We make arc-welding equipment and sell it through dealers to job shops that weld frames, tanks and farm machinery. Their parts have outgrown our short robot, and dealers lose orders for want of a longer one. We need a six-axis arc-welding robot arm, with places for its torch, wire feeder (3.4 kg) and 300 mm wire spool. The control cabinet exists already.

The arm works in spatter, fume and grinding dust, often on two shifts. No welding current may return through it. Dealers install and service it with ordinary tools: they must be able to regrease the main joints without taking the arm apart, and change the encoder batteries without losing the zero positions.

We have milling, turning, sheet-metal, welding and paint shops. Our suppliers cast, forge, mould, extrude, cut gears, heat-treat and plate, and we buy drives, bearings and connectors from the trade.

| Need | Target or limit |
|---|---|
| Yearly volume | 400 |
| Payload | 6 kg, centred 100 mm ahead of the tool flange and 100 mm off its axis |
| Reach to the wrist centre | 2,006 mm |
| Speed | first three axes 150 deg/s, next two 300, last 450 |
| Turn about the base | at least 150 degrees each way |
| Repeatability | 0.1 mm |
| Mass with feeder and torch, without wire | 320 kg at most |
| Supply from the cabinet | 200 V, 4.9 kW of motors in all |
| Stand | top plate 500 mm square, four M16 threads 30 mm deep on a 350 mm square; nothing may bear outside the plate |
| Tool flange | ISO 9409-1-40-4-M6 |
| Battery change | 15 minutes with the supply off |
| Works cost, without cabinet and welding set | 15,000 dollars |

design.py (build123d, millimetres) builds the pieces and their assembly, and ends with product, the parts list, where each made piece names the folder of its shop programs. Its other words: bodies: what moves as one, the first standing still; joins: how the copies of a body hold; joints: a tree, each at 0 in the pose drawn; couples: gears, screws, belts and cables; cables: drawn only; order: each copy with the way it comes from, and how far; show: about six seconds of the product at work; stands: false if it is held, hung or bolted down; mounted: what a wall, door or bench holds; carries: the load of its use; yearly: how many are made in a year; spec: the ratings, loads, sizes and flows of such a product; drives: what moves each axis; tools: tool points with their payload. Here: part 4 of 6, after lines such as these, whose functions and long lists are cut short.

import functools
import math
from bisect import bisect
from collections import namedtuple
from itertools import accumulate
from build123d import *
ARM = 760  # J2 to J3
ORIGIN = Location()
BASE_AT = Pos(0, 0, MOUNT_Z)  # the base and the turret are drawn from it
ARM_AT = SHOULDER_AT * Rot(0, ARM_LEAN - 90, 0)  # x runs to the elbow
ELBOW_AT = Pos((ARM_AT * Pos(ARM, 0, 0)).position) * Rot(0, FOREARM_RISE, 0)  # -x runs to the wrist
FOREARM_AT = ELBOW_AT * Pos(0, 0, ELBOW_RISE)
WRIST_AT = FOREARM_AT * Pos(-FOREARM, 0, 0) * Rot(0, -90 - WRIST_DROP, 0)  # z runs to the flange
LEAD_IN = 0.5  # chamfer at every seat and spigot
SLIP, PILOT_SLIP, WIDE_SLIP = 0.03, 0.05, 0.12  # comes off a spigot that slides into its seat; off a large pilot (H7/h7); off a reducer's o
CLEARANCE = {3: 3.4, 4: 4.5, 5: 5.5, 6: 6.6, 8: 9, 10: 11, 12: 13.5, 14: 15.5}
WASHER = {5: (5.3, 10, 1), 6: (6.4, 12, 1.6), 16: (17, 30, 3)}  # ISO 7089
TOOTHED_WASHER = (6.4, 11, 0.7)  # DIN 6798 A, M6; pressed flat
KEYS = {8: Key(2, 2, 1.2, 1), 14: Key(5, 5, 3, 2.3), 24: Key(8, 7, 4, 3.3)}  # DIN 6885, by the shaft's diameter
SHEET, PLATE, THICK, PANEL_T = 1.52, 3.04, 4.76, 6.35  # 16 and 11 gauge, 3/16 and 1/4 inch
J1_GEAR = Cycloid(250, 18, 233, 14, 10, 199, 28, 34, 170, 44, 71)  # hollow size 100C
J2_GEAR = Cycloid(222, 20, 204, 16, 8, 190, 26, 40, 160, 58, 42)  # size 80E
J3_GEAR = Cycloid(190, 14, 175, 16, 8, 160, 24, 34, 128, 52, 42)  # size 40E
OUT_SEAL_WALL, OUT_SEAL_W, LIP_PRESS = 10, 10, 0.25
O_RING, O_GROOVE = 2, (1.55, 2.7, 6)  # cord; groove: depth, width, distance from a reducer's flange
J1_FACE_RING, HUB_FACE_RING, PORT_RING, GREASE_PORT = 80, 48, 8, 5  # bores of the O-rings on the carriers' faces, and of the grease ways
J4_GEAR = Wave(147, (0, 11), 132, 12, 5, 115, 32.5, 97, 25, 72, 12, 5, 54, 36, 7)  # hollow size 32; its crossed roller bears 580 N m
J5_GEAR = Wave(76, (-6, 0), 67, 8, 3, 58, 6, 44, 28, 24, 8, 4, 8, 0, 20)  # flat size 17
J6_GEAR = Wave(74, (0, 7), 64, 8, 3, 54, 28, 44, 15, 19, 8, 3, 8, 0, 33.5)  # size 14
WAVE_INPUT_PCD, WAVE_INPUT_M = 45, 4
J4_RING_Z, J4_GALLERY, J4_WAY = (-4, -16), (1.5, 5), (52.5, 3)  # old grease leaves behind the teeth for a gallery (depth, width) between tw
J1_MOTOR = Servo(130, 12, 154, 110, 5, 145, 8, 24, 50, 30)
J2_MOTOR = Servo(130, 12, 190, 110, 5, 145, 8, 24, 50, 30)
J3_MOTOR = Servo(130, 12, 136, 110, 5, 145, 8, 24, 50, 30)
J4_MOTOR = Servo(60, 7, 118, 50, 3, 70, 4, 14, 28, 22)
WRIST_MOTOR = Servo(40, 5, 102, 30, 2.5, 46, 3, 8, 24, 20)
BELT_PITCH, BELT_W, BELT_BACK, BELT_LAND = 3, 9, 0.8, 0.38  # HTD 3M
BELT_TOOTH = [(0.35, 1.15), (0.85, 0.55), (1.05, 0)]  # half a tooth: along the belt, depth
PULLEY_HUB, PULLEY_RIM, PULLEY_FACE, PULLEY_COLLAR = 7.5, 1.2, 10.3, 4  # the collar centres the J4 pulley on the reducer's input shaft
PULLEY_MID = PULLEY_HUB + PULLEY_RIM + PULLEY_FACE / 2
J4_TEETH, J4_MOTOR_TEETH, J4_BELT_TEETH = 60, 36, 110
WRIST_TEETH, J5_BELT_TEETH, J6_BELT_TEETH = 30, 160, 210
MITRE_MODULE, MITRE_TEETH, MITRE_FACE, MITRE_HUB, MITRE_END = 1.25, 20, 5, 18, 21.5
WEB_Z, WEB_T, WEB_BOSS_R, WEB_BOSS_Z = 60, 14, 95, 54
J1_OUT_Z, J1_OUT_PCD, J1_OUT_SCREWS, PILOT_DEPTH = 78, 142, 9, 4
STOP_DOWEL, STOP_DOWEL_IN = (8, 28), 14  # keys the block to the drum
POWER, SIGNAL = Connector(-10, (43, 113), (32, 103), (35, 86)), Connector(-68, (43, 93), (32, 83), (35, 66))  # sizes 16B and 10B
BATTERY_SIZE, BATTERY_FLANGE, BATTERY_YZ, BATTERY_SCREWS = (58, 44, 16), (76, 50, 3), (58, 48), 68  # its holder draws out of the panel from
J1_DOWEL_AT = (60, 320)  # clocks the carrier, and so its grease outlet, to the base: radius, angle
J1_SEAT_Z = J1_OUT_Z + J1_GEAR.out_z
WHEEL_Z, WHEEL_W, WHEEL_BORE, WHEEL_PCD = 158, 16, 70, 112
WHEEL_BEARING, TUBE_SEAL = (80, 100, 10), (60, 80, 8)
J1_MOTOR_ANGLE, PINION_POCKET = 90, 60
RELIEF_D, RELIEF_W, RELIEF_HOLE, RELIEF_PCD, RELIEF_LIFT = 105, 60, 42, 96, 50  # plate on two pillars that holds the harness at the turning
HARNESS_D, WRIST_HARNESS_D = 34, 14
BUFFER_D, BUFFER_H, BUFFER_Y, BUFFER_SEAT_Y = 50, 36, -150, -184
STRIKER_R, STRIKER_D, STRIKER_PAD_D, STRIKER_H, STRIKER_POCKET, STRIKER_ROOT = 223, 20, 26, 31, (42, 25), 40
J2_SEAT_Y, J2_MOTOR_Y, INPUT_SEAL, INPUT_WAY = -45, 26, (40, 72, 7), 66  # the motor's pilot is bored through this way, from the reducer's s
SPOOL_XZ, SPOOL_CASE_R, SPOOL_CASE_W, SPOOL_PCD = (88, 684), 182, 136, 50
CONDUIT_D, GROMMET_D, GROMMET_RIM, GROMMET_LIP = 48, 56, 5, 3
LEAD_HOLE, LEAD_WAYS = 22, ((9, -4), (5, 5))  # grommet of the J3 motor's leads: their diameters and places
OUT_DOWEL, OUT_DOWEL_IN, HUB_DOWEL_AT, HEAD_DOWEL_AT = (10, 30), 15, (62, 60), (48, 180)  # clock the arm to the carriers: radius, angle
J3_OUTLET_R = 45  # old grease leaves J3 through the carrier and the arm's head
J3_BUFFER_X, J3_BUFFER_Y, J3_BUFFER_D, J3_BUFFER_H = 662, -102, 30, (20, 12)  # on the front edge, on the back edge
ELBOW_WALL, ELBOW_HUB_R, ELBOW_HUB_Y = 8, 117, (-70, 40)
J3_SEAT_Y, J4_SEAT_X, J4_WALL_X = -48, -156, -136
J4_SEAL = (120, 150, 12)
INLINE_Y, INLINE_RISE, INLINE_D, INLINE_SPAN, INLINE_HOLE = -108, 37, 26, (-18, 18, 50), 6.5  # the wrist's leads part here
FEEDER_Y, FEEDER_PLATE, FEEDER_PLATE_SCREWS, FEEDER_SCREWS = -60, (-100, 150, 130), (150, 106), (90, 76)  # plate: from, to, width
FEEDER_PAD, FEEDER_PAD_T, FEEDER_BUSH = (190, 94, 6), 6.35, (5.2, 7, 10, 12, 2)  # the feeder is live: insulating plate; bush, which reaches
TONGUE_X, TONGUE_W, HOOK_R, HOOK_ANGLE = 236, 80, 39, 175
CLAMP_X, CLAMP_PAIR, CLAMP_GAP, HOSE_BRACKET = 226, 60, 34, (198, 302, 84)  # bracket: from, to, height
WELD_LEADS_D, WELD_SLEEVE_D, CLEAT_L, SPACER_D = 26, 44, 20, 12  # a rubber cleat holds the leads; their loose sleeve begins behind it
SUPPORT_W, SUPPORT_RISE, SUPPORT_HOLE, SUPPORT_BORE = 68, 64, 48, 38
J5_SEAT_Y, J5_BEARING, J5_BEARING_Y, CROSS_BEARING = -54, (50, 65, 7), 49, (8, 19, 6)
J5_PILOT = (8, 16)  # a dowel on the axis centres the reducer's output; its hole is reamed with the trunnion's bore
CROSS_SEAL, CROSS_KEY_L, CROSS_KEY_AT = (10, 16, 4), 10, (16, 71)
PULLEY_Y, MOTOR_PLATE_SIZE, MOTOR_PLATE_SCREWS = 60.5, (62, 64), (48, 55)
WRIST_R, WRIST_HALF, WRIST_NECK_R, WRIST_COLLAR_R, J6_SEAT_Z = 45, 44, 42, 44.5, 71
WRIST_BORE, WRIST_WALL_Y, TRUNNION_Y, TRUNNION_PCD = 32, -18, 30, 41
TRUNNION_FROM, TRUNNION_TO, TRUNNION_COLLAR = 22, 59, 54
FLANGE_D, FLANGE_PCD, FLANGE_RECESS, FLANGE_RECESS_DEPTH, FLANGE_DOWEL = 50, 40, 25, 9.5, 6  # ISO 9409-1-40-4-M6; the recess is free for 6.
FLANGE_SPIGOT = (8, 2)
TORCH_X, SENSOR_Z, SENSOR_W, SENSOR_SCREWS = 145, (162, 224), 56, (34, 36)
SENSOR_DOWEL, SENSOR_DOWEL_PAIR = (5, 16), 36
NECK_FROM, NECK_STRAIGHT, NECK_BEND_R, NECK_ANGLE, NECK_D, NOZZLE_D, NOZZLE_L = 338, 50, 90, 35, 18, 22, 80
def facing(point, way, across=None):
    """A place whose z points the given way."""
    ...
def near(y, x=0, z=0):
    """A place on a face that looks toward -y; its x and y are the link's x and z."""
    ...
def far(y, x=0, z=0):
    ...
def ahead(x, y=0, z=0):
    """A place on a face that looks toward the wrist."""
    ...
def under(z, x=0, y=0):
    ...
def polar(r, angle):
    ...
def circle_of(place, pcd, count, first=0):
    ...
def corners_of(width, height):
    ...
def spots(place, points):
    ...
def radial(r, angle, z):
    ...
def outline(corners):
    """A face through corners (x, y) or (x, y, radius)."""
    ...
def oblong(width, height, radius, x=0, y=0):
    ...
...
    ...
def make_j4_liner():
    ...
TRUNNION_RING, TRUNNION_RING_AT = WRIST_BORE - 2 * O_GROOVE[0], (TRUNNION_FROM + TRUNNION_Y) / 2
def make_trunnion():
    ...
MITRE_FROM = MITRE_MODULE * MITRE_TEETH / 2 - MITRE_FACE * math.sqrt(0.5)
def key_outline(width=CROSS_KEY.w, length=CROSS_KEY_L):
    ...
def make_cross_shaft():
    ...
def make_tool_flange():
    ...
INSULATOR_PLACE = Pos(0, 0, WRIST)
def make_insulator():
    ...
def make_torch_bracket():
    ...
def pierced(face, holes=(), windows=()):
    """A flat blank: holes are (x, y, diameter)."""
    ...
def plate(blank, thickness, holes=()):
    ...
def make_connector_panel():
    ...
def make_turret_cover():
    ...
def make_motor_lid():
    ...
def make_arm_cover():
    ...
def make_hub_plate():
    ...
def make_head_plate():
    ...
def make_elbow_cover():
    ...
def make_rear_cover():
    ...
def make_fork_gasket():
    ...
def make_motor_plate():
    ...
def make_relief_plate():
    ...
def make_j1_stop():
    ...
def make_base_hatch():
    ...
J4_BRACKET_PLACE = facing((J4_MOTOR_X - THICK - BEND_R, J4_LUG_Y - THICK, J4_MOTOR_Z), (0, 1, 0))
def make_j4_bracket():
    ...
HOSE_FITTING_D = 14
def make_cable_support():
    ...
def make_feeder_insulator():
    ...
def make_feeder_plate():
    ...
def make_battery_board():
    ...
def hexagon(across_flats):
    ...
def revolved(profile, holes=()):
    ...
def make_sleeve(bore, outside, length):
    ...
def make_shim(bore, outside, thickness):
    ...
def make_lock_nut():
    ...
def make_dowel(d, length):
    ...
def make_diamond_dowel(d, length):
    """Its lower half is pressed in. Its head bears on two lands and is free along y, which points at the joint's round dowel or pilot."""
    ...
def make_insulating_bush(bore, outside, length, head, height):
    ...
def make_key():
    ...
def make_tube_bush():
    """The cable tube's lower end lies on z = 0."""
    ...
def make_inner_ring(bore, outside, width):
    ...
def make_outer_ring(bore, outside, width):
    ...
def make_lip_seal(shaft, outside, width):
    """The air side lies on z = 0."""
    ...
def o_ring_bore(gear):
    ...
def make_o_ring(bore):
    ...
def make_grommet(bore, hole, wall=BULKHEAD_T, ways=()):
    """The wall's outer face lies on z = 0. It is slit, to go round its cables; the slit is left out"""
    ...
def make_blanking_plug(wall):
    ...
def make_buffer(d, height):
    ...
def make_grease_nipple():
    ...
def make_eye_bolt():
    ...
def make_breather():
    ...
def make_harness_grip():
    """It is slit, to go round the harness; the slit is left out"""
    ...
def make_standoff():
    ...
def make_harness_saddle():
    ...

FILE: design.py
# ================================================================ bought: servo motors. The flange's face is z = 0, and the shaft points to +z
def octagon(across_flats):
    corner = 0.19 * across_flats
    return outline([p for a in range(4) for v in (-corner, corner) for p in [tuple(Vector(across_flats / 2, v).rotate(Axis.Z, 90 * a))[:2]]])


def brake_span(motor):
    return motor.cap - motor.length, motor.cap - motor.length + round(0.2 * motor.length)


def motor_plugs(motor):
    """Power with brake, and encoder: the mouths of the two plugs on the cap."""
    return [facing((0.49 * motor.frame, side * 0.14 * motor.frame, motor.cap / 2 - motor.length), (1, 0, 0)) for side in (-1, 1)]


def make_motor_stator(motor):
    half, back = motor.shaft / 2, brake_span(motor)[1]
    with BuildPart() as stator:
        extrude(oblong(motor.frame, motor.frame, 0.09 * motor.frame), amount=motor.flange, dir=(0, 0, -1))
        extrude(octagon(motor.frame - 0.4), amount=-back, dir=(0, 0, -1))
        add(turned([(0, 0), *stepped((motor.pilot - SLIP, motor.pilot_h), start=-1)[1:], (0, motor.pilot_h)][1:] + [(0, -0.5)]))
        add(turned([(0, back - 1), (half + 0.5, back - 1), (half + 0.5, back + 5), (0.27 * motor.frame, back + 5), (0.27 * motor.frame, -motor.flange - 4), (half + 0.5, -motor.flange - 4), (half + 0.5, 9), (0, 9)]), mode=Mode.SUBTRACT)
        machine(holes=[Drilled(p, CLEARANCE[motor.m], motor.flange + 0.1) for p in circle_of(ORIGIN, motor.pcd, 4, 45)])
    return stator.part


def rotor_holes(motor):
    return tapped([Pos(0, 0, motor.shaft_l)], 8, 19) if motor.frame == J1_MOTOR.frame else []


def fitted_key(shaft, z0, z1):
    """The key that a bought shaft comes with, on +x."""
    key = KEYS[shaft]
    return prism(key_outline(key.w - 0.02, z1 - z0), facing((shaft / 2 - key.in_shaft, 0, (z0 + z1) / 2), (1, 0, 0), (0, 0, 1)), key.h)


def keyway(bore):
    """What a hub's keyway takes away, on +y."""
    key = KEYS[bore]
    return prism(oblong(key.w, bore / 2 + key.in_hub, 0, 0, (bore / 2 + key.in_hub) / 2), Pos(0, 0, -30), 60)


def make_motor_rotor(motor):
    (b0, b1), half, drum = brake_span(motor), motor.shaft / 2 - 0.005, 0.27 * motor.frame - 0.6
    with BuildPart() as rotor:
        friction = [(half, b0 + 4), (0.3 * motor.frame, b0 + 4), (0.3 * motor.frame, b0 + 8), (half, b0 + 8)]
        code_disc = [(0, b0 - 9), (0.18 * motor.frame, b0 - 9), (0.18 * motor.frame, b0 - 7), (half, b0 - 7)]
        magnets = [(half, b1 + 5.3), (drum, b1 + 5.3), (drum, -motor.flange - 4.3), (half, -motor.flange - 4.3)]
        add(turned([*code_disc, *friction, *magnets, (half, motor.shaft_l - LEAD_IN), (half - LEAD_IN, motor.shaft_l), (0, motor.shaft_l)]))
        add(fitted_key(motor.shaft, round(0.3 * motor.shaft_l), round(0.94 * motor.shaft_l)))
        machine(holes=rotor_holes(motor))
    return rotor.part


def make_motor_brake(motor):
    b0, b1 = brake_span(motor)
    with BuildPart() as brake:
        add(prism(octagon(motor.frame - 2), Pos(0, 0, b0), b1 - b0))
        add(ring(0, motor.shaft + 1, b0, b1), mode=Mode.SUBTRACT)
        add(ring(0, 0.6 * motor.frame + 2, b0 + 3.7, b0 + 8.3), mode=Mode.SUBTRACT)
    return brake.part


def make_motor_encoder(motor):
    b0 = brake_span(motor)[0]
    with BuildPart() as encoder:
        add(turned([(0, b0), (0.33 * motor.frame, b0), (0.33 * motor.frame, -motor.length, 3), (0, -motor.length)]))
        for plug in motor_plugs(motor):
            add(ring(0, min(0.25 * motor.frame, 20), -0.3 * motor.frame, 0, plug))
        add(ring(0, 0.36 * motor.frame + 2, b0 - 11, b0), mode=Mode.SUBTRACT)
    return encoder.part


# ================================================================ bought: cycloidal reducers. The case's flange seats on z = 0, and the output looks to +z
def cycloid_stage(gear):
    """The pin ring's radius, and where the two discs begin and end."""
    middle = (gear.nose - OUT_SEAL_W - gear.back) / 2
    return gear.out_d / 2 - 7, middle - 11, middle + 11


def make_cycloid_case(gear):
    pins, z0, z1 = cycloid_stage(gear)
    r, bore, mouth, depth, width, at = (gear.pilot - PILOT_SLIP) / 2, gear.out_d / 2 + 0.4, gear.out_d / 2 + OUT_SEAL_WALL, *O_GROOVE
    groove = [(r, -at - width / 2), (gear.pilot / 2 - depth, -at - width / 2), (gear.pilot / 2 - depth, width / 2 - at), (r, width / 2 - at)]
    outside = [(r - 1, -gear.back), (r, 1 - gear.back), *groove, (r, 0), (gear.od / 2, 0), (gear.od / 2, gear.flange), (r, gear.flange), (r, gear.nose)]
    inside = [(mouth, gear.nose), (mouth, gear.nose - OUT_SEAL_W), (bore, gear.nose - OUT_SEAL_W), (bore, z1), (pins, z1), (pins, z0), (bore, z0), (bore, -gear.back)]
    return revolved(outside + inside, [Drilled(p, CLEARANCE[gear.m], gear.flange + 0.5) for p in circle_of(Pos(0, 0, gear.flange), gear.pcd, gear.screws, 180 / gear.screws)])


def make_cycloid_carrier(gear, holes):
    """Output flange, two discs, and the holding flange; cranks and posts are plain pins"""
    pins, z0, z1 = cycloid_stage(gear)
    r, bore, middle = (gear.out_d - WIDE_SLIP) / 2, gear.bore / 2, (z0 + z1) / 2
    orbit = (bore + pins) / 2
    with BuildPart() as carrier:
        add(turned([(bore, z1 + 0.3), (r, z1 + 0.3), (r, gear.out_z - 1), (r - 1, gear.out_z), (bore, gear.out_z)]))
        add(ring(gear.bore, 2 * r, -gear.back, z0 - 0.3))
        for low, throw in ((z0 + 0.5, 1.2), (middle + 0.5, -1.2)):
            add(ring(gear.bore + 6, 2 * pins - 3, low, low + 10, Pos(throw, 0)))
        for place in circle_of(ORIGIN, 2 * orbit, 6, 30):
            add(ring(0, 0.6 * (pins - bore), z0 - 1, z1 + 1, place))
        machine(holes=holes)
    return carrier.part


def carrier_holes(screws, gear_place):
    return [h._replace(depth=h.thread_depth + 0.1, d=h.thread) for s in screws for h in s.threads(s.link.inverse() * gear_place)]


J1_GEAR_AT, J2_CARRIER_AT, J3_CARRIER_AT = BASE_AT * J1_GEAR_PLACE, ARM_AT * near(J2_SEAT_Y), ARM_AT * near(J3_SEAT_Y, ARM)
carrier_port = lambda place, gear: Drilled(place, GREASE_PORT, gear.out_z - cycloid_stage(gear)[2] + 0.5)
carrier_dowel = lambda gear_at, place: Drilled(gear_at.inverse() * place, OUT_DOWEL[0], OUT_DOWEL_IN + 1)
J1_CARRIER_HOLES = [*carrier_holes([J1_OUT_FIXING], J1_GEAR_AT), carrier_port(J1_GEAR_PLACE.inverse() * J1_OUTLET_PORT * Rot(180, 0, 0), J1_GEAR), carrier_dowel(J1_GEAR_PLACE, J1_DOWEL_PLACE * under(0))]
J2_CARRIER_HOLES = [*carrier_holes([HUB_OUTER_SCREWS, HUB_INNER_SCREWS], J2_CARRIER_AT), carrier_port(Pos(J2_PORT_PLACE.position.X, 0, J2_GEAR.out_z), J2_GEAR), carrier_dowel(J2_CARRIER_AT, ARM_AT * OUT_DOWEL_PLACES[0])]
J3_CARRIER_HOLES = [*carrier_holes([HEAD_SCREWS], J3_CARRIER_AT), carrier_port(Pos(J3_OUTLET_R, 0, J3_GEAR.out_z), J3_GEAR), carrier_dowel(J3_CARRIER_AT, ARM_AT * OUT_DOWEL_PLACES[1])]
CENTRE_GEAR_HOLES = [h._replace(depth=9, thread_depth=9) for h in WHEEL_SCREWS.threads(WHEEL_PLACE)]


def make_centre_gear():
    """The hollow reducer's input; its flange carries the centre wheel on z = 0."""
    top, r = J1_SEAT_Z + J1_GEAR.back - WHEEL_Z + 0.5, (WHEEL_BORE - SLIP) / 2
    return revolved([(32, top - 40), (r, top - 40), (r, top), (64, top), (64, 0), (r, 0), (r, 4), (r - 1, 5), (32, 5)], CENTRE_GEAR_HOLES)


def make_input_gear(motor, to_output):
    """It sits on the motor's keyed shaft, in the motor's coordinates."""
    r, end, length = INPUT_SEAL[0] / 2, motor.shaft_l + INPUT_WEB, to_output - 9
    with BuildPart() as gear:
        add(turned([(motor.shaft / 2, INPUT_FROM - 2), (r - 1, INPUT_FROM - 2), (r, INPUT_FROM - 1), (r, end + 10), (13, end + 16), (13, length), (7.5, length), (7.5, end), (4.5, end), (4.5, motor.shaft_l), (motor.shaft / 2, motor.shaft_l)]))
        add(prism(oblong(KEYWAY_TO, KEYS[motor.shaft].w, 0, KEYWAY_TO / 2), ORIGIN, motor.shaft_l), mode=Mode.SUBTRACT)
    return gear.part


# ================================================================ bought: strain wave reducers. The flange seats on z = 0, and the output looks to +z
def wave_stage(gear):
    """Where the output bearing begins, where the teeth begin, and the flexspline's radius."""
    return gear.out_z - 14, -gear.back + 4, gear.out_d / 2 - 3


def make_wave_housing(gear):
    bearing, teeth, cup = wave_stage(gear)
    (f0, f1), r, top, run = gear.flange, (gear.body - SLIP) / 2, gear.out_z - 3, gear.out_d / 2 + 0.3
    hole = min(gear.shaft, gear.bore + 6 if gear.bore else 99) / 2 + 0.3
    behind = [(r - LEAD_IN, -gear.back), (r, LEAD_IN - gear.back), (r, f0)] if f0 > -gear.back else []
    outside = [*behind, (gear.od / 2, f0), (gear.od / 2, f1), (r, f1), (r, top - LEAD_IN), (r - LEAD_IN, top)]
    inside = [(run, top), (run, bearing + 8), (run + 2, bearing + 6), (run, bearing + 4), (run, teeth + 8), (cup + 0.2, teeth + 8), (cup + 0.2, teeth), (hole, teeth), (hole, -gear.back)]
    first = 180 / gear.screws
    return revolved(outside + inside, [Drilled(p, CLEARANCE[gear.m], f1 - f0 + 0.1) for p in circle_of(Pos(0, 0, f1), gear.pcd, gear.screws, first)])

def make_j4_housing():
    """It has two O-ring grooves in its spigot, and between them the gallery that the old grease leaves by."""
    (_, teeth, cup), (r, bore) = wave_stage(J4_GEAR), J4_WAY
    with BuildPart() as housing:
        add(make_wave_housing(J4_GEAR))
        for z, (depth, width) in (*((z, O_GROOVE[:2]) for z in J4_RING_Z), (J4_GALLERY_Z, J4_GALLERY)):
            add(ring(J4_GEAR.body - 2 * depth, J4_GEAR.body, z - width / 2, z + width / 2), mode=Mode.SUBTRACT)
        add(ring(0, bore, teeth - 1, J4_GALLERY_Z + 1, Pos(r, 0)), mode=Mode.SUBTRACT)
        for z, r0, r1 in ((teeth, cup - 2, r), (J4_GALLERY_Z, r, J4_GEAR.body / 2)):
            add(ring(0, bore - 0.2, r0, r1, radial(0, 0, z)), mode=Mode.SUBTRACT)
    return housing.part


def wave_output_holes(gear):
    return [Drilled(p, gear.out_m, 8.1, gear.out_m, 8) for p in circle_of(Pos(0, 0, gear.out_z), gear.out_pcd, gear.out_screws)]


def make_wave_output(gear):
    """The crossed roller bearing's inner ring, with the flexspline's cup."""
    bearing, teeth, cup = wave_stage(gear)
    r, hole = (gear.out_d - SLIP) / 2, (gear.bore + 6.6 if gear.bore else FLANGE_SPIGOT[0]) / 2
    outside = [(cup, teeth + 1), (cup, bearing), (r, bearing), (r, bearing + 4.2), (r + 2, bearing + 6), (r, bearing + 7.8), (r, gear.out_z - LEAD_IN), (r - LEAD_IN, gear.out_z)]
    return revolved([*outside, (hole + LEAD_IN, gear.out_z), (hole, gear.out_z - LEAD_IN), (hole, bearing + 2), (cup - 1, bearing + 2), (cup - 1, teeth + 1)], wave_output_holes(gear))


J4_INPUT_HOLES = [Drilled(p, WAVE_INPUT_M, 6.3, WAVE_INPUT_M, 6.2) for p in circle_of(under(-J4_GEAR.back - J4_GEAR.tail), WAVE_INPUT_PCD, 6)]


def make_wave_input(gear, shoulder=0):
    """The input shaft with the wave generator. A solid one has a key, and may have a shoulder so far from its end."""
    bearing, teeth, cup = wave_stage(gear)
    end, inner, back = -gear.back - gear.tail, gear.bore / 2, -gear.back - 0.4
    r, top = (inner + 3, gear.out_z - 2) if gear.bore else (gear.shaft / 2 - 0.005, teeth + 9)
    pilot = (gear.shaft - SLIP) / 2
    tail = [(pilot - LEAD_IN, end), (pilot, end + LEAD_IN), (pilot, back), (r, back)] if gear.bore else [(r - LEAD_IN, end), (r, end + LEAD_IN)]
    with BuildPart() as shaft:
        add(turned([(inner, end), *tail, (r, teeth + 0.3), (cup - 1.2, teeth + 0.3), (cup - 1.2, teeth + 8), (r, teeth + 8), (r, top), (inner, top)]))
        if gear.bore:
            machine(holes=J4_INPUT_HOLES)
        else:
            add(fitted_key(gear.shaft, end + 1.5, end + 1.5 + CROSS_KEY_L))
        if shoulder:
            add(ring(0, SHIM_D, end + shoulder, back))
    return shaft.part


# ================================================================ bought: belts, pulleys and mitre gears
def make_belt(first, second, teeth):
    """Pulley 1 is at the origin, pulley 2 on +x."""
    r1, r2, centres = pitch_radius(first), pitch_radius(second), belt_centres(first, second, teeth)
    a = math.asin((r1 - r2) / centres)
    run, wrap = centres * math.cos(a), r2 * (math.pi - 2 * a)

    def point(s, h):
        if s < run:
            return (r1 + h) * math.sin(a) + s * math.cos(a), (r1 + h) * math.cos(a) - s * math.sin(a)
        if s < run + wrap:
            x, y = polar(r2 + h, 90 - math.degrees(a + (s - run) / r2))
            return centres + x, y
        s -= run + wrap
        if s < run:
            return centres + (r2 + h) * math.sin(a) - s * math.cos(a), -(r2 + h) * math.cos(a) - s * math.sin(a)
        return polar(r1 + h, math.degrees(a - (s - run) / r1) - 90)

    tooth = [(-u, d) for u, d in BELT_TOOTH[::-1]] + BELT_TOOTH
    inside = Wire.make_polygon([point((k + 0.5) * BELT_PITCH + u, -BELT_LAND - d) for k in range(teeth) for u, d in tooth])
    marks = [point(s, BELT_BACK) for s in (0, run, run + wrap / 2, run + wrap, 2 * run + wrap)]
    back = Wire([Edge.make_line(*marks[:2]), Edge.make_three_point_arc(*marks[1:4]), Edge.make_line(*marks[3:]), Edge.make_three_point_arc(marks[4], (-r1 - BELT_BACK, 0), marks[0])])
    with BuildPart() as belt:
        extrude(Pos(0, 0, -BELT_W / 2) * Face(back, [inside]), amount=BELT_W, dir=(0, 0, 1))
    return belt.part


def pulley_holes(bore):
    return [Drilled(pulley_set_place(bore) * Pos(0, 0, 1), 4, 6.1, 4, 6)]


def make_pulley(teeth, bore, hub=True):
    """The teeth are centred on z = 0, a groove lies on +x, and the hub points to -z."""
    tip, face = pitch_radius(teeth) - BELT_LAND, PULLEY_FACE / 2
    groove = [(-1.1, 0), (-0.9, 0.7), (-0.45, 1.28), (0.45, 1.28), (0.9, 0.7), (1.1, 0)]
    with BuildPart() as pulley:
        add(prism(outline([polar(tip - d, 360 * (k + u / BELT_PITCH) / teeth) for k in range(teeth) for u, d in groove]), Pos(0, 0, -face), PULLEY_FACE))
        for z in (face, -face - PULLEY_RIM):
            add(ring(0, 2 * tip + 4, z, z + PULLEY_RIM))
        if hub:
            add(ring(0, bore + 10, -PULLEY_MID, -face))
        else:
            add(ring(J4_GEAR.shaft, 2 * tip + 4, face + PULLEY_RIM, face + PULLEY_RIM + PULLEY_COLLAR))
        add(ring(0, bore, -20, 20), mode=Mode.SUBTRACT)
        if hub:
            add(keyway(bore), mode=Mode.SUBTRACT)
        machine(holes=pulley_holes(bore) if hub else J4_PULLEY_SCREWS.through(J4_PULLEY_PLACES[0]))
    return pulley.part


MITRE_HOLES = [Drilled(MITRE_SET_PLACE * Pos(0, 0, 1), 3, 6.1, 3, 6)]


def make_mitre_gear():
    """The apex of its cones is the origin, and a tooth lies on +x."""
    r, m, cone = MITRE_MODULE * MITRE_TEETH / 2, MITRE_MODULE, math.sqrt(0.5)
    flank = [(-1.25, 0.98), (-0.55, 0.9), (0, 0.755), (0.5, 0.56), (1, 0.31)]  # height and half thickness, in modules
    seen = lambda h: r * (r + h * m * cone) / (r - h * m * cone)
    heel = [polar(seen(h), 360 * k / MITRE_TEETH + side * math.degrees(t * m / (r + h * m * cone))) for k in range(MITRE_TEETH) for side in (-1, 1) for h, t in flank[::-side]]
    toe = MITRE_FROM / r
    with BuildPart() as gear:
        loft([Pos(0, 0, r * f) * outline([(x * f, y * f) for x, y in heel]) for f in (0.6, 1.15)], ruled=True)
        add(turned([(0, toe * (r + 1.5 * m)), (toe * (r - 1.5 * m), toe * (r + 1.5 * m)), (toe * (r + m), toe * (r - m)), (r + m, r - m), (r - 1.4 * m, r + 1.4 * m), (0, r + 1.4 * m)]), mode=Mode.INTERSECT)
        add(ring(0, MITRE_HUB, r + m, MITRE_END))
        add(ring(0, CROSS_BEARING[0], 0, MITRE_END), mode=Mode.SUBTRACT)
        add(keyway(CROSS_BEARING[0]), mode=Mode.SUBTRACT)
        machine(holes=MITRE_HOLES)
    return gear.part


# ================================================================ bought: connectors and battery
SOCKET_H, HOOD_L = 26, 62
HOOD_ENTRY = facing((0, -16, SOCKET_H + HOOD_L + 6), (0, 0, 1))


def latch_pegs(size, z):
    return [ring(0, 5, -size.flange[0] / 2 - 3, size.flange[0] / 2 + 3, ahead(0, side * (size.cut[1] / 2 - 10), z)) for side in (-1, 1)]


def make_socket(size):
    (width, length), long = size.flange, size.cut[1]
    with BuildPart() as socket:
        extrude(oblong(width, length, 4), amount=4, dir=(0, 0, 1))
        extrude(oblong(width - 3, long + 7, 5), amount=SOCKET_H, dir=(0, 0, 1))
        extrude(oblong(size.cut[0] - 1, long - 1, 3), amount=14, dir=(0, 0, -1))
        add(latch_pegs(size, SOCKET_H - 16))
        add(prism(oblong(32, long - 1, 3), Pos(0, 0, SOCKET_H), -12), mode=Mode.SUBTRACT)
        add(prism(oblong(35, long + 2, 3), Pos(0, 0, SOCKET_H - 6), -3), mode=Mode.SUBTRACT)  # the hood's catch
        machine(holes=[Drilled(Pos(x, y, 4), CLEARANCE[4], 5) for x, y in corners_of(*size.screws)])
    return socket.part


def make_hood(size):
    top, half = SOCKET_H + HOOD_L, size.cut[1] / 2 + 5
    with BuildPart() as hood:
        with BuildSketch(Plane.YZ):
            add(outline([(-half, SOCKET_H), (half, SOCKET_H), (half, top - 30, 14), (4, top, 14), (-half, top, 8)]))
        extrude(amount=size.flange[0] / 2, both=True)
        add(latch_pegs(size, SOCKET_H + 7))
        add(prism(oblong(31.8, size.cut[1] - 1.2, 3), Pos(0, 0, SOCKET_H), -11.9))
        add(prism(oblong(32.8, 30, 0), Pos(0, 0, SOCKET_H - 6.05), -2))
        add(prism(hexagon(28), HOOD_ENTRY, -8))
    return hood.part


def make_inline_socket():
    """Its foot is pushed into a hole in the wall, whose outer face lies on z = 0."""
    r, (start, joint, _) = INLINE_HOLE / 2, INLINE_SPAN
    with BuildPart() as socket:
        add(turned([(0, 3), (r - 0.5, 3), (r + 0.5, 0), (r, 0), (r, -ELBOW_WALL), (7, -ELBOW_WALL), (7, -ELBOW_WALL - 3), (4, -ELBOW_WALL - 5), (4, -INLINE_RISE), (0, -INLINE_RISE)]))
        add(turned([(0, start), (INLINE_D / 2, start, 3), (INLINE_D / 2, joint), (0, joint)], far(0, 0, -INLINE_RISE)))
        add(ring(0, INLINE_D - 6, joint - 10, joint, far(0, 0, -INLINE_RISE)), mode=Mode.SUBTRACT)
    return socket.part


def make_inline_plug():
    r, (_, joint, end) = INLINE_D / 2, INLINE_SPAN
    return revolved([(0, joint - 10), (r - 3, joint - 10), (r - 3, joint), (r, joint), (r, joint + 12), (r - 2, joint + 14), (r - 2, end, 3), (0, end)])


TERMINAL_MOUTH = Pos(14, 0, 20)


def make_earth_terminal():
    """A crimp ring terminal; its tongue is cranked off the work, and its barrel stands square to the ring."""
    with BuildPart() as terminal:
        extrude(pierced(stadium(5.5, 0, 2), [(0, 0, 6.4)]), amount=TERMINAL_T, dir=(0, 0, 1))
        add(prism(oblong(12, 7, 1, 12), Pos(0, 0, TERMINAL_T / 2), TERMINAL_T))
        add(ring(0, 6, TERMINAL_T - TERMINAL_MOUTH.position.Z, 0, TERMINAL_MOUTH))
    return terminal.part


def make_battery_pack():
    """The panel's outer face lies on z = 0, and the cells behind it."""
    length, width, depth = BATTERY_SIZE
    with BuildPart() as pack:
        extrude(oblong(*BATTERY_FLANGE[:2], 4), amount=BATTERY_FLANGE[2], dir=(0, 0, 1))
        extrude(oblong(length, width, 2), amount=depth / 2, dir=(0, 0, -1))
        for k in (-1, 0, 1):
            add(ring(0, 14.3, -25, 25, facing((0, k * 14.5, 7.15 - depth), (1, 0, 0))))
        machine(holes=BATTERY_FIXING.through(BATTERY_PLACE))
    return pack.part


# ================================================================ bought: welding equipment
FEED_LINE = (-12, 46)  # y and z of the wire in the feeder
FEEDER_ENDS = (-112, 96)
GUARD_PEGS = [near(-6, x, 87) for x in (-47, 47)]


def make_feeder_frame():
    y, z = FEED_LINE
    with BuildPart() as frame:
        extrude(oblong(FEEDER_SCREWS[0] + 14, FEEDER_SCREWS[1] + 14, 5), amount=FEEDER_FOOT, dir=(0, 0, 1))
        add(prism(oblong(172, 102, 14, 2, 53), near(16), 22))
        add(ring(0, 64, 0, 84, far(16, 0, 62)))  # its motor
        add(ring(0, 34, 0, 46, ahead(FEEDER_ENDS[0] + 46, y, z)))  # torch socket
        add(ring(0, 18, 0, 26, ahead(FEEDER_ENDS[1], y, z)))
        for x in (-28, 28):
            for dz in (-17.5, 17.5):
                add(ring(0, 34, 0, 14, near(-6, x, z + dz)))  # feed and pressure rolls
            add(ring(0, 16, 0, 24, Pos(x, 4, 104)))
        machine(holes=[*(Drilled(Pos(x, y, FEEDER_FOOT), FEEDER_BUSH[1], FEEDER_FOOT + 1) for x, y in corners_of(*FEEDER_SCREWS)), *(Drilled(peg, 5, 9) for peg in GUARD_PEGS)])
    return frame.part


def make_feeder_guard():
    with BuildPart() as guard:
        add(prism(oblong(112, 86, 8, 0, 52), near(-6), 18))
        add(prism(oblong(108, 82, 6, 0, 52), near(-6), 16), mode=Mode.SUBTRACT)
        for peg in GUARD_PEGS:
            add(ring(0, 5, -8, 17, peg))
    return guard.part


def make_cleat():
    """It sits on the clamp's two spacers; its way flares to both sides. It is slit, to go round the leads; the slit is left out"""
    r, half = WELD_LEADS_D / 2, CLEAT_L / 2
    with BuildPart() as cleat:
        extrude(pierced(oblong(CLEAT_L, TONGUE_W, 4), [(0, side * CLAMP_PAIR / 2, SPACER_D) for side in (-1, 1)]), amount=CLAMP_GAP, dir=(0, 0, 1))
        add(turned([(0, -half), (r + 2, -half), (r, 4 - half, 6), (r, half - 4, 6), (r + 2, half), (0, half)], ahead(0, 0, CLAMP_GAP / 2)), mode=Mode.SUBTRACT)
    return cleat.part


def make_hose_fitting():
    """A bulkhead push-in union; the sheet's outer face lies on z = 0."""
    with BuildPart() as fitting:
        add(ring(8, HOSE_FITTING_D, -16, 20))
        add(prism(hexagon(19), ORIGIN, 5))
        add(ring(0, 8, -16, 20), mode=Mode.SUBTRACT)
    return fitting.part


def make_fitting_nut():
    return plate(pierced(hexagon(19), [(0, 0, HOSE_FITTING_D)]), 4)


SPOOL_HOLES = [h._replace(depth=h.thread_depth + 0.1, d=6) for h in SPOOL_SCREWS.threads(SPOOL_PLACE)]
SPOOL_SPLIT, SPOOL_HUB, SPOOL_NUT = 66, 50, (80, 9)
SPOOL_Z, SPOOL_BORE, SPOOL_DRIVE_R, SPOOL_DRIVE_D = (16, 119), 51.5, 44.5, 10  # EN ISO 544, S 300


def make_spool_holder():
    r, flange, end = SPOOL_CASE_R, SPOOL_DRIVE_R + 8, SPOOL_Z[1] + SPOOL_NUT[1] + 2
    case = [(0, 0), (r - 2, 0, 14), (r, SPOOL_SPLIT), (r - 2, SPOOL_SPLIT), (r - 2, SPOOL_SPLIT - 4), (r - 1, SPOOL_SPLIT - 4), (r - 1, SPOOL_SPLIT - 7), (r - 3, SPOOL_SPLIT - 7), (r - 5, 3, 11)]
    with BuildPart() as holder:
        add(revolved([*case, (flange, 3), (flange, SPOOL_Z[0]), (SPOOL_HUB / 2, SPOOL_Z[0]), (SPOOL_HUB / 2, end), (20, end), (20, SPOOL_Z[0]), (0, SPOOL_Z[0])], SPOOL_HOLES))
        add(ring(0, SPOOL_DRIVE_D - 0.5, 0, 12, Pos(SPOOL_DRIVE_R, 0, SPOOL_Z[0])))  # the pin by which the spool turns the braked hub
    return holder.part


def make_spool_nut():
    return make_sleeve(SPOOL_HUB, *SPOOL_NUT)


def make_spool_lid():
    r, w = SPOOL_CASE_R, SPOOL_CASE_W
    lip = [(r - 2.05, SPOOL_SPLIT), (r - 2.05, SPOOL_SPLIT - 4.05), (r - 1.5, SPOOL_SPLIT - 4.05), (r - 2.5, SPOOL_SPLIT - 6.8), (r - 4, SPOOL_SPLIT - 6.8)]
    return revolved([(0, w), (r - 2, w, 14), (r, SPOOL_SPLIT), *lip, (r - 5, w - 3, 11), (0, w - 3)])


def make_wire_spool():
    """Spool S 300, with its wire."""
    z0, z1 = SPOOL_Z
    return revolved([(SPOOL_BORE / 2, z0), (150, z0), (150, z0 + 4), (138, z0 + 4), (138, z1 - 4), (150, z1 - 4), (150, z1), (SPOOL_BORE / 2, z1)], [Drilled(under(z0, SPOOL_DRIVE_R), SPOOL_DRIVE_D, 20)])


SENSOR_HOLES = [*(h._replace(depth=h.thread_depth + 0.1, d=5) for h in SENSOR_FIXING.threads(TORCH_PLACE)), *(Drilled(TORCH_PLACE.inverse() * p * Rot(180, 0, 0), SENSOR_DOWEL[0], SENSOR_DOWEL[1] / 2 + 1) for p in SENSOR_DOWEL_PLACES)]
TORCH_TOP, TORCH_BORE, BOOT_END = 112, 20, 262


def make_shock_sensor():
    with BuildPart() as sensor:
        add(prism(oblong(SENSOR_W, SENSOR_W, 6), Pos(0, 0, SENSOR_Z[0]), SENSOR_Z[1] - SENSOR_Z[0]))
        add(ring(0, SENSOR_W - 2, SENSOR_Z[1], SENSOR_Z[1] + 8))
        add(ring(0, TORCH_BORE, 0, 400), mode=Mode.SUBTRACT)
        machine(holes=SENSOR_HOLES)
    return sensor.part


def make_torch_boot():
    z = SENSOR_Z[1] + 8
    return revolved([(TORCH_BORE / 2, z), (25, z), (25, z + 8), (21, z + 12), (24, z + 17), (19, z + 22), (21, z + 26), (16, BOOT_END), (TORCH_BORE / 2, BOOT_END)])


def make_torch_body():
    with BuildPart() as body:
        add(turned([(0, TORCH_TOP), (15, TORCH_TOP), (15, 130), (11, 134), (11, SENSOR_Z[0]), (TORCH_BORE / 2, SENSOR_Z[0]), (TORCH_BORE / 2, BOOT_END), (18, BOOT_END), (18, 284), (15, 286), (15, 316), (20, 318), (20, NECK_FROM), (0, NECK_FROM)]))
        add(prism(hexagon(27), Pos(0, 0, 136), 14))
        add(prism(oblong(30, 18, 3, 26), Pos(0, 0, NECK_FROM - 16), 14))  # clamps the neck
    return body.part


def make_torch_neck():
    with BuildPart() as neck:
        add(ring(0, NECK_D, NECK_FROM, NECK_FROM + NECK_STRAIGHT))
        add(Solid.revolve(Pos(0, 0, NECK_FROM + NECK_STRAIGHT) * disc(NECK_D / 2), NECK_ANGLE, Axis((-NECK_BEND_R, 0, NECK_FROM + NECK_STRAIGHT), (0, -1, 0))))
        add(ring(0, NECK_D, 0, TIP_REACH - 15 - NOZZLE_L + 20, NECK_END))
        add(turned([(0, 20), (4, 20), (4, NOZZLE_L - 10), (2.5, NOZZLE_L - 2), (0.6, NOZZLE_L - 2), (0.6, NOZZLE_L + 15), (0, NOZZLE_L + 15)], NOZZLE_PLACE))  # contact tip and wire
    return neck.part


def make_nozzle():
    r = NOZZLE_D / 2
    return revolved([(NECK_D / 2, 0), (r + 1, 0), (r + 1, 22), (r, 24), (r, NOZZLE_L - 18), (r - 2, NOZZLE_L), (r - 3.5, NOZZLE_L), (NECK_D / 2, NOZZLE_L - 18)])


# ================================================================ assembly
J1_MOTOR_AT, J2_MOTOR_AT, J3_MOTOR_AT = BASE_AT * J1_MOTOR_PLACE, BASE_AT * J2_MOTOR_PLACE, ELBOW_AT * J3_MOTOR_PLACE
J4_MOTOR_AT, J5_MOTOR_AT, J6_MOTOR_AT = ELBOW_AT * J4_MOTOR_PLACE, FOREARM_AT * J5_MOTOR_PLACE, FOREARM_AT * J6_MOTOR_PLACE
J2_GEAR_AT, J3_GEAR_AT, J4_GEAR_AT, J5_GEAR_AT, J6_GEAR_AT = BASE_AT * J2_GEAR_PLACE, ELBOW_AT * J3_GEAR_PLACE, ELBOW_AT * J4_GEAR_PLACE, FOREARM_AT * J5_GEAR_PLACE, WRIST_AT * J6_GEAR_PLACE
TORCH_AT, FEEDER_AT, DECK_AT, SPOOL_AT = WRIST_AT * TORCH_PLACE, ELBOW_AT * FEEDER_PLACE, ELBOW_AT * FEEDER_DECK, BASE_AT * SPOOL_PLACE
SOCKETS_AT, BOARD_AT, BATTERY_AT = [BASE_AT * p for p in SOCKET_PLACES], BASE_AT * BOARD_PLACE, BASE_AT * BATTERY_PLACE
GROMMETS_AT = [BASE_AT * TURRET_CONDUIT_PLACE, *(ARM_AT * p for p in ARM_GROMMET_PLACES), ELBOW_AT * ELBOW_CONDUIT_PLACE]
NIPPLES_AT = [BASE_AT * J1_NIPPLE_PLACE, ARM_AT * J2_NIPPLE_PLACE, ELBOW_AT * J3_NIPPLE_PLACE, ELBOW_AT * J4_NIPPLE_PLACE]
PORTS_AT = [ARM_AT * J2_PORT_PLACE, BASE_AT * J1_INLET_PORT, BASE_AT * J1_OUTLET_PORT, ARM_AT * J3_PORT_PLACE]
KEYS_AT = [WRIST_AT * CROSS_SHAFT_PLACE * place for place in CROSS_KEY_PLACES]
TURRET_RELIEF_AT, FORK_RELIEF_AT = BASE_AT * TURRET_RELIEF_PLACE, FOREARM_AT * FORK_RELIEF_PLACE
TERMINALS_AT = [BASE_AT * TERMINAL_PLACE, ARM_AT * ARM_TERMINAL_PLACE, BASE_AT * BASE_TERMINAL_PLACE]
O_RING_PLACE, FACE_RING_PLACE, J4_RING = Pos(0, 0, -O_GROOVE[2]), Pos(0, 0, O_GROOVE[0] / 2), J4_GEAR.body - 2 * O_GROOVE[0]
SHIM_D, MITRE_SHIM, PULLEY_SHIM = 11, TRUNNION_FROM - MITRE_END, PULLEY_Y - TRUNNION_TO  # they set the mesh, and take up the cross shaft's end play
J6_SHOULDER = MITRE_END - J6_SEAT_Z + J6_GEAR.back + J6_GEAR.tail  # its mitre gear stops there
TOOL_DOWEL_L, SPOOL_PLAY = 28, 0.3

if __name__ == "__main__":
    fork_cover, fork_gasket, motor_plate = make_fork_cover(), make_fork_gasket(), make_motor_plate()
    wrist_stator, wrist_brake, wrist_encoder, wrist_rotor = (make(WRIST_MOTOR) for make in (make_motor_stator, make_motor_brake, make_motor_encoder, make_motor_rotor))
    wrist_pulley, mitre_gear = make_pulley(WRIST_TEETH, WRIST_MOTOR.shaft), make_mitre_gear()
    inner_ring, outer_ring = make_sleeve(CROSS_BEARING[0], 11.5, CROSS_BEARING[2]), make_sleeve(11.7, *CROSS_BEARING[1:])
    standoff, nipple, eye_bolt, key = make_standoff(), make_grease_nipple(), make_eye_bolt(), make_key()
    grommet, guide = make_grommet(CONDUIT_D, GROMMET_D), make_grommet(CONDUIT_D + 1, GROMMET_D)
    input_seal, port_ring, j4_ring = make_lip_seal(*INPUT_SEAL), make_o_ring(PORT_RING), make_o_ring(J4_RING)
    diamond_dowel, arm_dowel = make_diamond_dowel(DOWEL_D, DOWEL_L), make_diamond_dowel(*OUT_DOWEL)
    tool_bush, feeder_bush, washer = make_insulating_bush(*TOOL_BUSH), make_insulating_bush(*FEEDER_BUSH), {m: make_shim(*sizes) for m, sizes in WASHER.items()}
    j2_buffer, hub_ring, terminal, toothed_washer = make_buffer(BUFFER_D, BUFFER_H), make_o_ring(HUB_FACE_RING), make_earth_terminal(), make_shim(*TOOTHED_WASHER)
    spacer, relief_spacer, lock_nut = make_sleeve(6.4, SPACER_D, CLAMP_GAP), make_sleeve(4.3, 10, RELIEF_LIFT), make_lock_nut()
    assembly = Compound(children=[
        BASE_AT * make_base(),  # Base-1
        BASE_AT * Pos(0, 0, WEB_BOSS_Z) * make_cable_tube(),  # Cable tube-1
        BASE_AT * Pos(0, 0, WEB_BOSS_Z) * make_tube_bush(),  # Tube bush-1
        BASE_AT * GRIP_PLACE * make_harness_grip(),  # Harness grip-1
        BASE_AT * BREATHER_PLACE * make_breather(),  # Breather-1
        *[BASE_AT * place * washer[16] for place in ANCHOR_PLACES],  # Anchor washer
        BASE_AT * HATCH_PLACE * make_base_hatch(),  # Base hatch-1
        BASE_AT * STOP_PLACE * make_j1_stop(),  # J1 stop-1
        BASE_AT * STOP_DOWEL_PLACE * Pos(0, 0, -STOP_DOWEL_IN) * make_dowel(*STOP_DOWEL),  # Stop dowel-1
        BASE_AT * PANEL_PLACE * make_connector_panel(),  # Connector panel-1
        SOCKETS_AT[0] * make_socket(POWER),  # Power socket-1
        SOCKETS_AT[1] * make_socket(SIGNAL),  # Signal socket-1
        SOCKETS_AT[0] * make_hood(POWER),  # Power plug-1
        SOCKETS_AT[1] * make_hood(SIGNAL),  # Signal plug-1
        *[BASE_AT * place * standoff for place in STANDOFF_PLACES],  # Standoff
        BOARD_AT * make_battery_board(),  # Battery board-1
        BATTERY_AT * make_battery_pack(),  # Battery pack-1
        *[place * terminal for place in TERMINALS_AT],  # Earth terminal

        *[place * Pos(0, 0, TERMINAL_T) * toothed_washer for place in TERMINALS_AT],  # Toothed washer
        ARM_AT * ARM_CLAMP_PLACE * make_harness_saddle(),  # Harness saddle-1
        BASE_AT * J1_DOWEL_PLACE * Rot(0, 0, J1_DOWEL_AT[1] + 90) * Pos(0, 0, OUT_DOWEL_IN - OUT_DOWEL[1]) * arm_dowel,  # Base dowel-1
        J1_GEAR_AT * make_cycloid_carrier(J1_GEAR, J1_CARRIER_HOLES),  # J1 reducer carrier-1
        J1_GEAR_AT * make_cycloid_case(J1_GEAR),  # J1 reducer case-1
        BASE_AT * WHEEL_PLACE * make_centre_gear(),  # J1 reducer input-1
        out_seal_place(J1_GEAR_AT, J1_GEAR) * make_lip_seal(*out_seal(J1_GEAR)),  # J1 seal-1
        J1_GEAR_AT * O_RING_PLACE * make_o_ring(o_ring_bore(J1_GEAR)),  # J1 O-ring-1
        BASE_AT * under(J1_OUT_Z) * FACE_RING_PLACE * make_o_ring(J1_FACE_RING),  # J1 carrier O-ring-1
        BASE_AT * WHEEL_PLACE * make_centre_wheel(),  # Centre wheel-1
        BASE_AT * Pos(0, 0, CASE_BOSS_Z) * make_inner_ring(*WHEEL_BEARING),  # Wheel bearing inner ring-1
        BASE_AT * Pos(0, 0, CASE_BOSS_Z) * make_outer_ring(*WHEEL_BEARING),  # Wheel bearing outer ring-1
        BASE_AT * make_gear_case(),  # Gear case-1
        BASE_AT * TUBE_SEAL_PLACE * make_lip_seal(*TUBE_SEAL),  # Tube seal-1
        BASE_AT * DOWEL_PLACES[0] * Pos(0, 0, -DOWEL_L / 2) * make_dowel(DOWEL_D, DOWEL_L),  # Turret dowel-1
        BASE_AT * DOWEL_PLACES[1] * Pos(0, 0, -DOWEL_L / 2) * Rot(0, 0, J1_MOTOR_ANGLE) * diamond_dowel,  # Turret diamond dowel-1
        *[place * Pos(0, 0, -RELIEF_LIFT) * relief_spacer for place in spots(TURRET_RELIEF_AT, RELIEF_POINTS)],  # Relief spacer
        TURRET_RELIEF_AT * make_relief_plate(),  # Relief plate-1
        TURRET_RELIEF_AT * Pos(0, 0, PLATE) * make_grommet(HARNESS_D, RELIEF_HOLE, PLATE),  # Turret relief-1
        FORK_RELIEF_AT * make_grommet(WRIST_HARNESS_D, RELIEF_HOLE, FORK_RELIEF_WALL),  # Fork relief-1
        J1_MOTOR_AT * Pos(0, 0, J1_MOTOR.pilot_h) * FACE_RING_PLACE * make_o_ring(MOTOR_RING),  # J1 motor O-ring-1
        J1_MOTOR_AT * make_motor_stator(J1_MOTOR),  # J1 motor stator-1
        J1_MOTOR_AT * make_motor_brake(J1_MOTOR),  # J1 motor brake-1
        J1_MOTOR_AT * make_motor_encoder(J1_MOTOR),  # J1 motor encoder-1
        J1_MOTOR_AT * make_motor_rotor(J1_MOTOR),  # J1 motor rotor-1
        BASE_AT * PINION_PLACE * make_j1_pinion(),  # J1 pinion-1
        BASE_AT * make_turret(),  # Turret-1
        BASE_AT * TURRET_COVER_PLACE * make_turret_cover(),  # Turret cover-1
        BASE_AT * LID_PLACE * make_motor_lid(),  # Motor lid-1
        *[BASE_AT * place * eye_bolt for place in EYE_PLACES],  # Eye bolt
        BASE_AT * STRIKER_PLACE * Pos(0, 0, STRIKER_H - STRIKER_L) * make_stop_pin(),  # Stop pin-1
        BASE_AT * STRIKER_PLACE * Pos(0, 0, 1) * make_sleeve(STRIKER_D - 0.5, STRIKER_PAD_D, STRIKER_H - 2),  # Stop pad-1
        *[BASE_AT * place * j2_buffer for place in BUFFER_PLACES],  # J2 buffer
        *[place * nipple for place in NIPPLES_AT],  # Grease nipple
        *[place * grommet for place in GROMMETS_AT[::3]],  # Conduit grommet
        *[place * guide for place in GROMMETS_AT[1:3]],  # Conduit guide
        J2_GEAR_AT * make_cycloid_case(J2_GEAR),  # J2 reducer case-1
        J2_CARRIER_AT * make_cycloid_carrier(J2_GEAR, J2_CARRIER_HOLES),  # J2 reducer carrier-1
        J2_MOTOR_AT * make_input_gear(J2_MOTOR, J2_MOTOR_Y - J2_OUT_Y),  # J2 reducer input-1
        out_seal_place(J2_GEAR_AT, J2_GEAR) * make_lip_seal(*out_seal(J2_GEAR)),  # J2 seal-1
        J2_GEAR_AT * O_RING_PLACE * make_o_ring(o_ring_bore(J2_GEAR)),  # J2 O-ring-1
        *[input_seal_place(place) * input_seal for place in (J2_MOTOR_AT, J3_MOTOR_AT)],  # Input seal
        J2_MOTOR_AT * make_motor_stator(J2_MOTOR),  # J2 motor stator-1
        J2_MOTOR_AT * make_motor_brake(J2_MOTOR),  # J2 motor brake-1
        J2_MOTOR_AT * make_motor_encoder(J2_MOTOR),  # J2 motor encoder-1
        J2_MOTOR_AT * make_motor_rotor(J2_MOTOR),  # J2 motor rotor-1
        ARM_AT * make_lower_arm(),  # Lower arm-1
        *[ARM_AT * near(y, x) * FACE_RING_PLACE * hub_ring for x, y in ((0, J2_OUT_Y), (ARM, J3_OUT_Y))],  # Hub O-ring
        *[place * Rot(180, 0, 0) * FACE_RING_PLACE * port_ring for place in PORTS_AT],  # Port O-ring
        *[ARM_AT * place * Rot(0, 0, angle - 90) * under(OUT_DOWEL[1] - OUT_DOWEL_IN) * arm_dowel for place, (_, angle) in zip(OUT_DOWEL_PLACES, (HUB_DOWEL_AT, HEAD_DOWEL_AT))],  # Arm dowel
        ARM_AT * HUB_PLATE_PLACE * make_hub_plate(),  # Hub plate-1
        ARM_AT * HEAD_PLATE_PLACE * make_head_plate(),  # Head plate-1
        ARM_AT * ARM_COVER_PLACE * make_arm_cover(),  # Arm cover-1
        ARM_AT * J3_BUFFER_PLACES[0] * make_buffer(J3_BUFFER_D, J3_BUFFER_H[0]),  # J3 buffer-1
        ARM_AT * J3_BUFFER_PLACES[1] * make_buffer(J3_BUFFER_D, J3_BUFFER_H[1]),  # J3 back buffer-1
        ELBOW_AT * make_elbow(),  # Elbow-1
        J3_GEAR_AT * make_cycloid_case(J3_GEAR),  # J3 reducer case-1
        J3_CARRIER_AT * make_cycloid_carrier(J3_GEAR, J3_CARRIER_HOLES),  # J3 reducer carrier-1
        J3_MOTOR_AT * make_input_gear(J3_MOTOR, ELBOW_HUB_Y[1] - J3_OUT_Y),  # J3 reducer input-1
        out_seal_place(J3_GEAR_AT, J3_GEAR) * make_lip_seal(*out_seal(J3_GEAR)),  # J3 seal-1
        J3_GEAR_AT * O_RING_PLACE * make_o_ring(o_ring_bore(J3_GEAR)),  # J3 O-ring-1
        J3_MOTOR_AT * make_motor_stator(J3_MOTOR),  # J3 motor stator-1
        J3_MOTOR_AT * make_motor_brake(J3_MOTOR),  # J3 motor brake-1
        J3_MOTOR_AT * make_motor_encoder(J3_MOTOR),  # J3 motor encoder-1
        J3_MOTOR_AT * make_motor_rotor(J3_MOTOR),  # J3 motor rotor-1
        ELBOW_AT * J3_LEAD_PLACE * make_grommet(0, LEAD_HOLE, ways=LEAD_WAYS),  # Lead grommet-1
        ELBOW_AT * ELBOW_COVER_PLACE * make_elbow_cover(),  # Elbow cover-1
        ELBOW_AT * REAR_COVER_PLACE * make_rear_cover(),  # Rear cover-1
        ELBOW_AT * SIDE_PLUG_PLACE * make_blanking_plug(SHEET),  # Side plug-1
        ELBOW_AT * FRONT_PLUG_PLACE * make_blanking_plug(ELBOW_WALL),  # Front plug-1
        ELBOW_AT * INLINE_PLACE * make_inline_socket(),  # Wrist lead socket-1
        ELBOW_AT * INLINE_AXIS * make_inline_plug(),  # Wrist lead plug-1
        ELBOW_AT * J4_HOUSING_PLACE * make_j4_housing(),  # J4 reducer housing-1
        *[J4_GEAR_AT * Pos(0, 0, z) * j4_ring for z in J4_RING_Z],  # J4 O-ring
        J4_GEAR_AT * make_wave_output(J4_GEAR),  # J4 reducer output-1
        ELBOW_AT * J4_INPUT_PLACE * make_wave_input(J4_GEAR),  # J4 reducer input-1
        ELBOW_AT * J4_PULLEY_PLACES[0] * make_pulley(J4_TEETH, J4_GEAR.bore, hub=False),  # J4 pulley-1
        ELBOW_AT * J4_PULLEY_PLACES[1] * make_pulley(J4_MOTOR_TEETH, J4_MOTOR.shaft),  # J4 motor pulley-1
        ELBOW_AT * J4_BELT_PLACE * make_belt(J4_TEETH, J4_MOTOR_TEETH, J4_BELT_TEETH),  # J4 belt-1
        ELBOW_AT * J4_BRACKET_PLACE * make_j4_bracket(),  # J4 bracket-1
        J4_MOTOR_AT * make_motor_stator(J4_MOTOR),  # J4 motor stator-1
        J4_MOTOR_AT * make_motor_brake(J4_MOTOR),  # J4 motor brake-1
        J4_MOTOR_AT * make_motor_encoder(J4_MOTOR),  # J4 motor encoder-1
        keyed(J4_MOTOR_AT, ELBOW_AT * J4_PULLEY_PLACES[1]) * make_motor_rotor(J4_MOTOR),  # J4 motor rotor-1
        ELBOW_AT * J4_SEAL_PLACE * make_lip_seal(*J4_SEAL),  # J4 seal-1
        FOREARM_AT * SPINDLE_PLACE * make_j4_spindle(),  # J4 spindle-1
        FOREARM_AT * SPINDLE_PLACE * make_j4_liner(),  # J4 liner-1
        FOREARM_AT * TUBE_PLACE * make_forearm_tube(),  # Forearm tube-1
        FOREARM_AT * make_fork(),  # Fork-1
        FOREARM_AT * SEAM_DOWEL_PLACE * Pos(0, 0, -DOWEL_L / 2) * diamond_dowel,  # Seam dowel-1
        *[FOREARM_AT * place * fork_gasket for place in GASKET_PLACES],  # Fork gasket
        *[FOREARM_AT * place * fork_cover for place in FORK_COVER_PLACES],  # Fork cover
        *[FOREARM_AT * place * motor_plate for place in (J5_MOTOR_PLACE, J6_MOTOR_PLACE)],  # Motor plate
        *[place * wrist_stator for place in (J5_MOTOR_AT, J6_MOTOR_AT)],  # Wrist motor stator
        *[place * wrist_brake for place in (J5_MOTOR_AT, J6_MOTOR_AT)],  # Wrist motor brake
        *[place * wrist_encoder for place in (J5_MOTOR_AT, J6_MOTOR_AT)],  # Wrist motor encoder
        *[keyed(place, FOREARM_AT * pulleys[1]) * wrist_rotor for place, pulleys in ((J5_MOTOR_AT, J5_PULLEY_PLACES), (J6_MOTOR_AT, J6_PULLEY_PLACES))],  # Wrist motor rotor
        *[FOREARM_AT * place * wrist_pulley for place in J5_PULLEY_PLACES + J6_PULLEY_PLACES],  # Wrist pulley
        FOREARM_AT * J5_BELT_PLACE * make_belt(WRIST_TEETH, WRIST_TEETH, J5_BELT_TEETH),  # J5 belt-1
        FOREARM_AT * J6_BELT_PLACE * make_belt(WRIST_TEETH, WRIST_TEETH, J6_BELT_TEETH),  # J6 belt-1
        J5_GEAR_AT * make_wave_housing(J5_GEAR),  # J5 reducer housing-1
        WRIST_AT * far(J5_SEAT_Y) * make_wave_output(J5_GEAR),  # J5 reducer output-1
        keyed(J5_GEAR_AT, FOREARM_AT * J5_PULLEY_PLACES[0]) * make_wave_input(J5_GEAR),  # J5 reducer input-1
        FOREARM_AT * J5_BEARING_PLACE * make_inner_ring(*J5_BEARING),  # J5 bearing inner ring-1
        FOREARM_AT * J5_BEARING_PLACE * make_outer_ring(*J5_BEARING),  # J5 bearing outer ring-1
        WRIST_AT * make_wrist_body(),  # Wrist body-1
        WRIST_AT * near(WRIST_WALL_Y) * make_dowel(*J5_PILOT),  # Wrist dowel-1
        WRIST_AT * TRUNNION_PLACE * make_trunnion(),  # Trunnion-1
        WRIST_AT * far(TRUNNION_RING_AT) * make_o_ring(TRUNNION_RING),  # Trunnion O-ring-1
        WRIST_AT * CROSS_SEAL_PLACE * make_lip_seal(*CROSS_SEAL),  # Cross seal-1
        WRIST_AT * CROSS_SHAFT_PLACE * make_cross_shaft(),  # Cross shaft-1
        *[place * key for place in KEYS_AT],  # Cross key
        *[WRIST_AT * place * inner_ring for place in CROSS_BEARING_PLACES],  # Cross bearing inner ring
        *[WRIST_AT * place * outer_ring for place in CROSS_BEARING_PLACES],  # Cross bearing outer ring
        WRIST_AT * far(MITRE_END) * make_shim(CROSS_BEARING[0] + 0.1, SHIM_D, MITRE_SHIM),  # Mitre shim-1
        WRIST_AT * far(TRUNNION_TO) * make_shim(CROSS_BEARING[0] + 0.1, SHIM_D, PULLEY_SHIM),  # Pulley shim-1
        *[WRIST_AT * place * mitre_gear for place in MITRE_PLACES],  # Mitre gear
        J6_GEAR_AT * make_wave_housing(J6_GEAR),  # J6 reducer housing-1
        J6_GEAR_AT * make_wave_output(J6_GEAR),  # J6 reducer output-1
        keyed(J6_GEAR_AT, WRIST_AT * MITRE_PLACES[0]) * make_wave_input(J6_GEAR, J6_SHOULDER),  # J6 reducer input-1
        WRIST_AT * FLANGE_PLACE * make_tool_flange(),  # Tool flange-1
        WRIST_AT * TOOL_DOWEL_PLACE * Pos(0, 0, -8) * make_dowel(FLANGE_DOWEL + PRESS, TOOL_DOWEL_L),  # Tool dowel-1
        WRIST_AT * INSULATOR_PLACE * make_insulator(),  # Insulator-1
        WRIST_AT * make_torch_bracket(),  # Torch bracket-1
        *[WRIST_AT * place * tool_bush for place in TOOL_BUSH_PLACES],  # Insulating bush
        *[WRIST_AT * place * washer[6] for place in TOOL_BUSH_PLACES],  # Tool washer
        WRIST_AT * SENSOR_DOWEL_PLACES[0] * Pos(0, 0, -SENSOR_DOWEL[1] / 2) * make_dowel(*SENSOR_DOWEL),  # Sensor dowel-1
        WRIST_AT * SENSOR_DOWEL_PLACES[1] * Pos(0, 0, -SENSOR_DOWEL[1] / 2) * make_diamond_dowel(*SENSOR_DOWEL),  # Sensor diamond dowel-1
        TORCH_AT * make_shock_sensor(),  # Shock sensor-1
        TORCH_AT * make_torch_boot(),  # Torch boot-1
        TORCH_AT * make_torch_body(),  # Torch body-1
        TORCH_AT * make_torch_neck(),  # Torch neck-1
        TORCH_AT * NOZZLE_PLACE * make_nozzle(),  # Gas nozzle-1
        FOREARM_AT * SUPPORT_PLACE * make_cable_support(),  # Cable support-1
        FOREARM_AT * SUPPORT_EYE * make_grommet(SUPPORT_BORE, SUPPORT_HOLE, THICK),  # Support grommet-1
        ELBOW_AT * FEEDER_PLATE_PLACE * make_feeder_plate(),  # Feeder plate-1
        DECK_AT * make_feeder_insulator(),  # Feeder insulator-1
        FEEDER_AT * make_feeder_frame(),  # Wire feeder-1
        FEEDER_AT * make_feeder_guard(),  # Feeder guard-1
        *[ELBOW_AT * place * feeder_bush for place in FEEDER_BUSH_PLACES],  # Feeder bush
        *[ELBOW_AT * place * washer[5] for place in FEEDER_BUSH_PLACES],  # Feeder washer
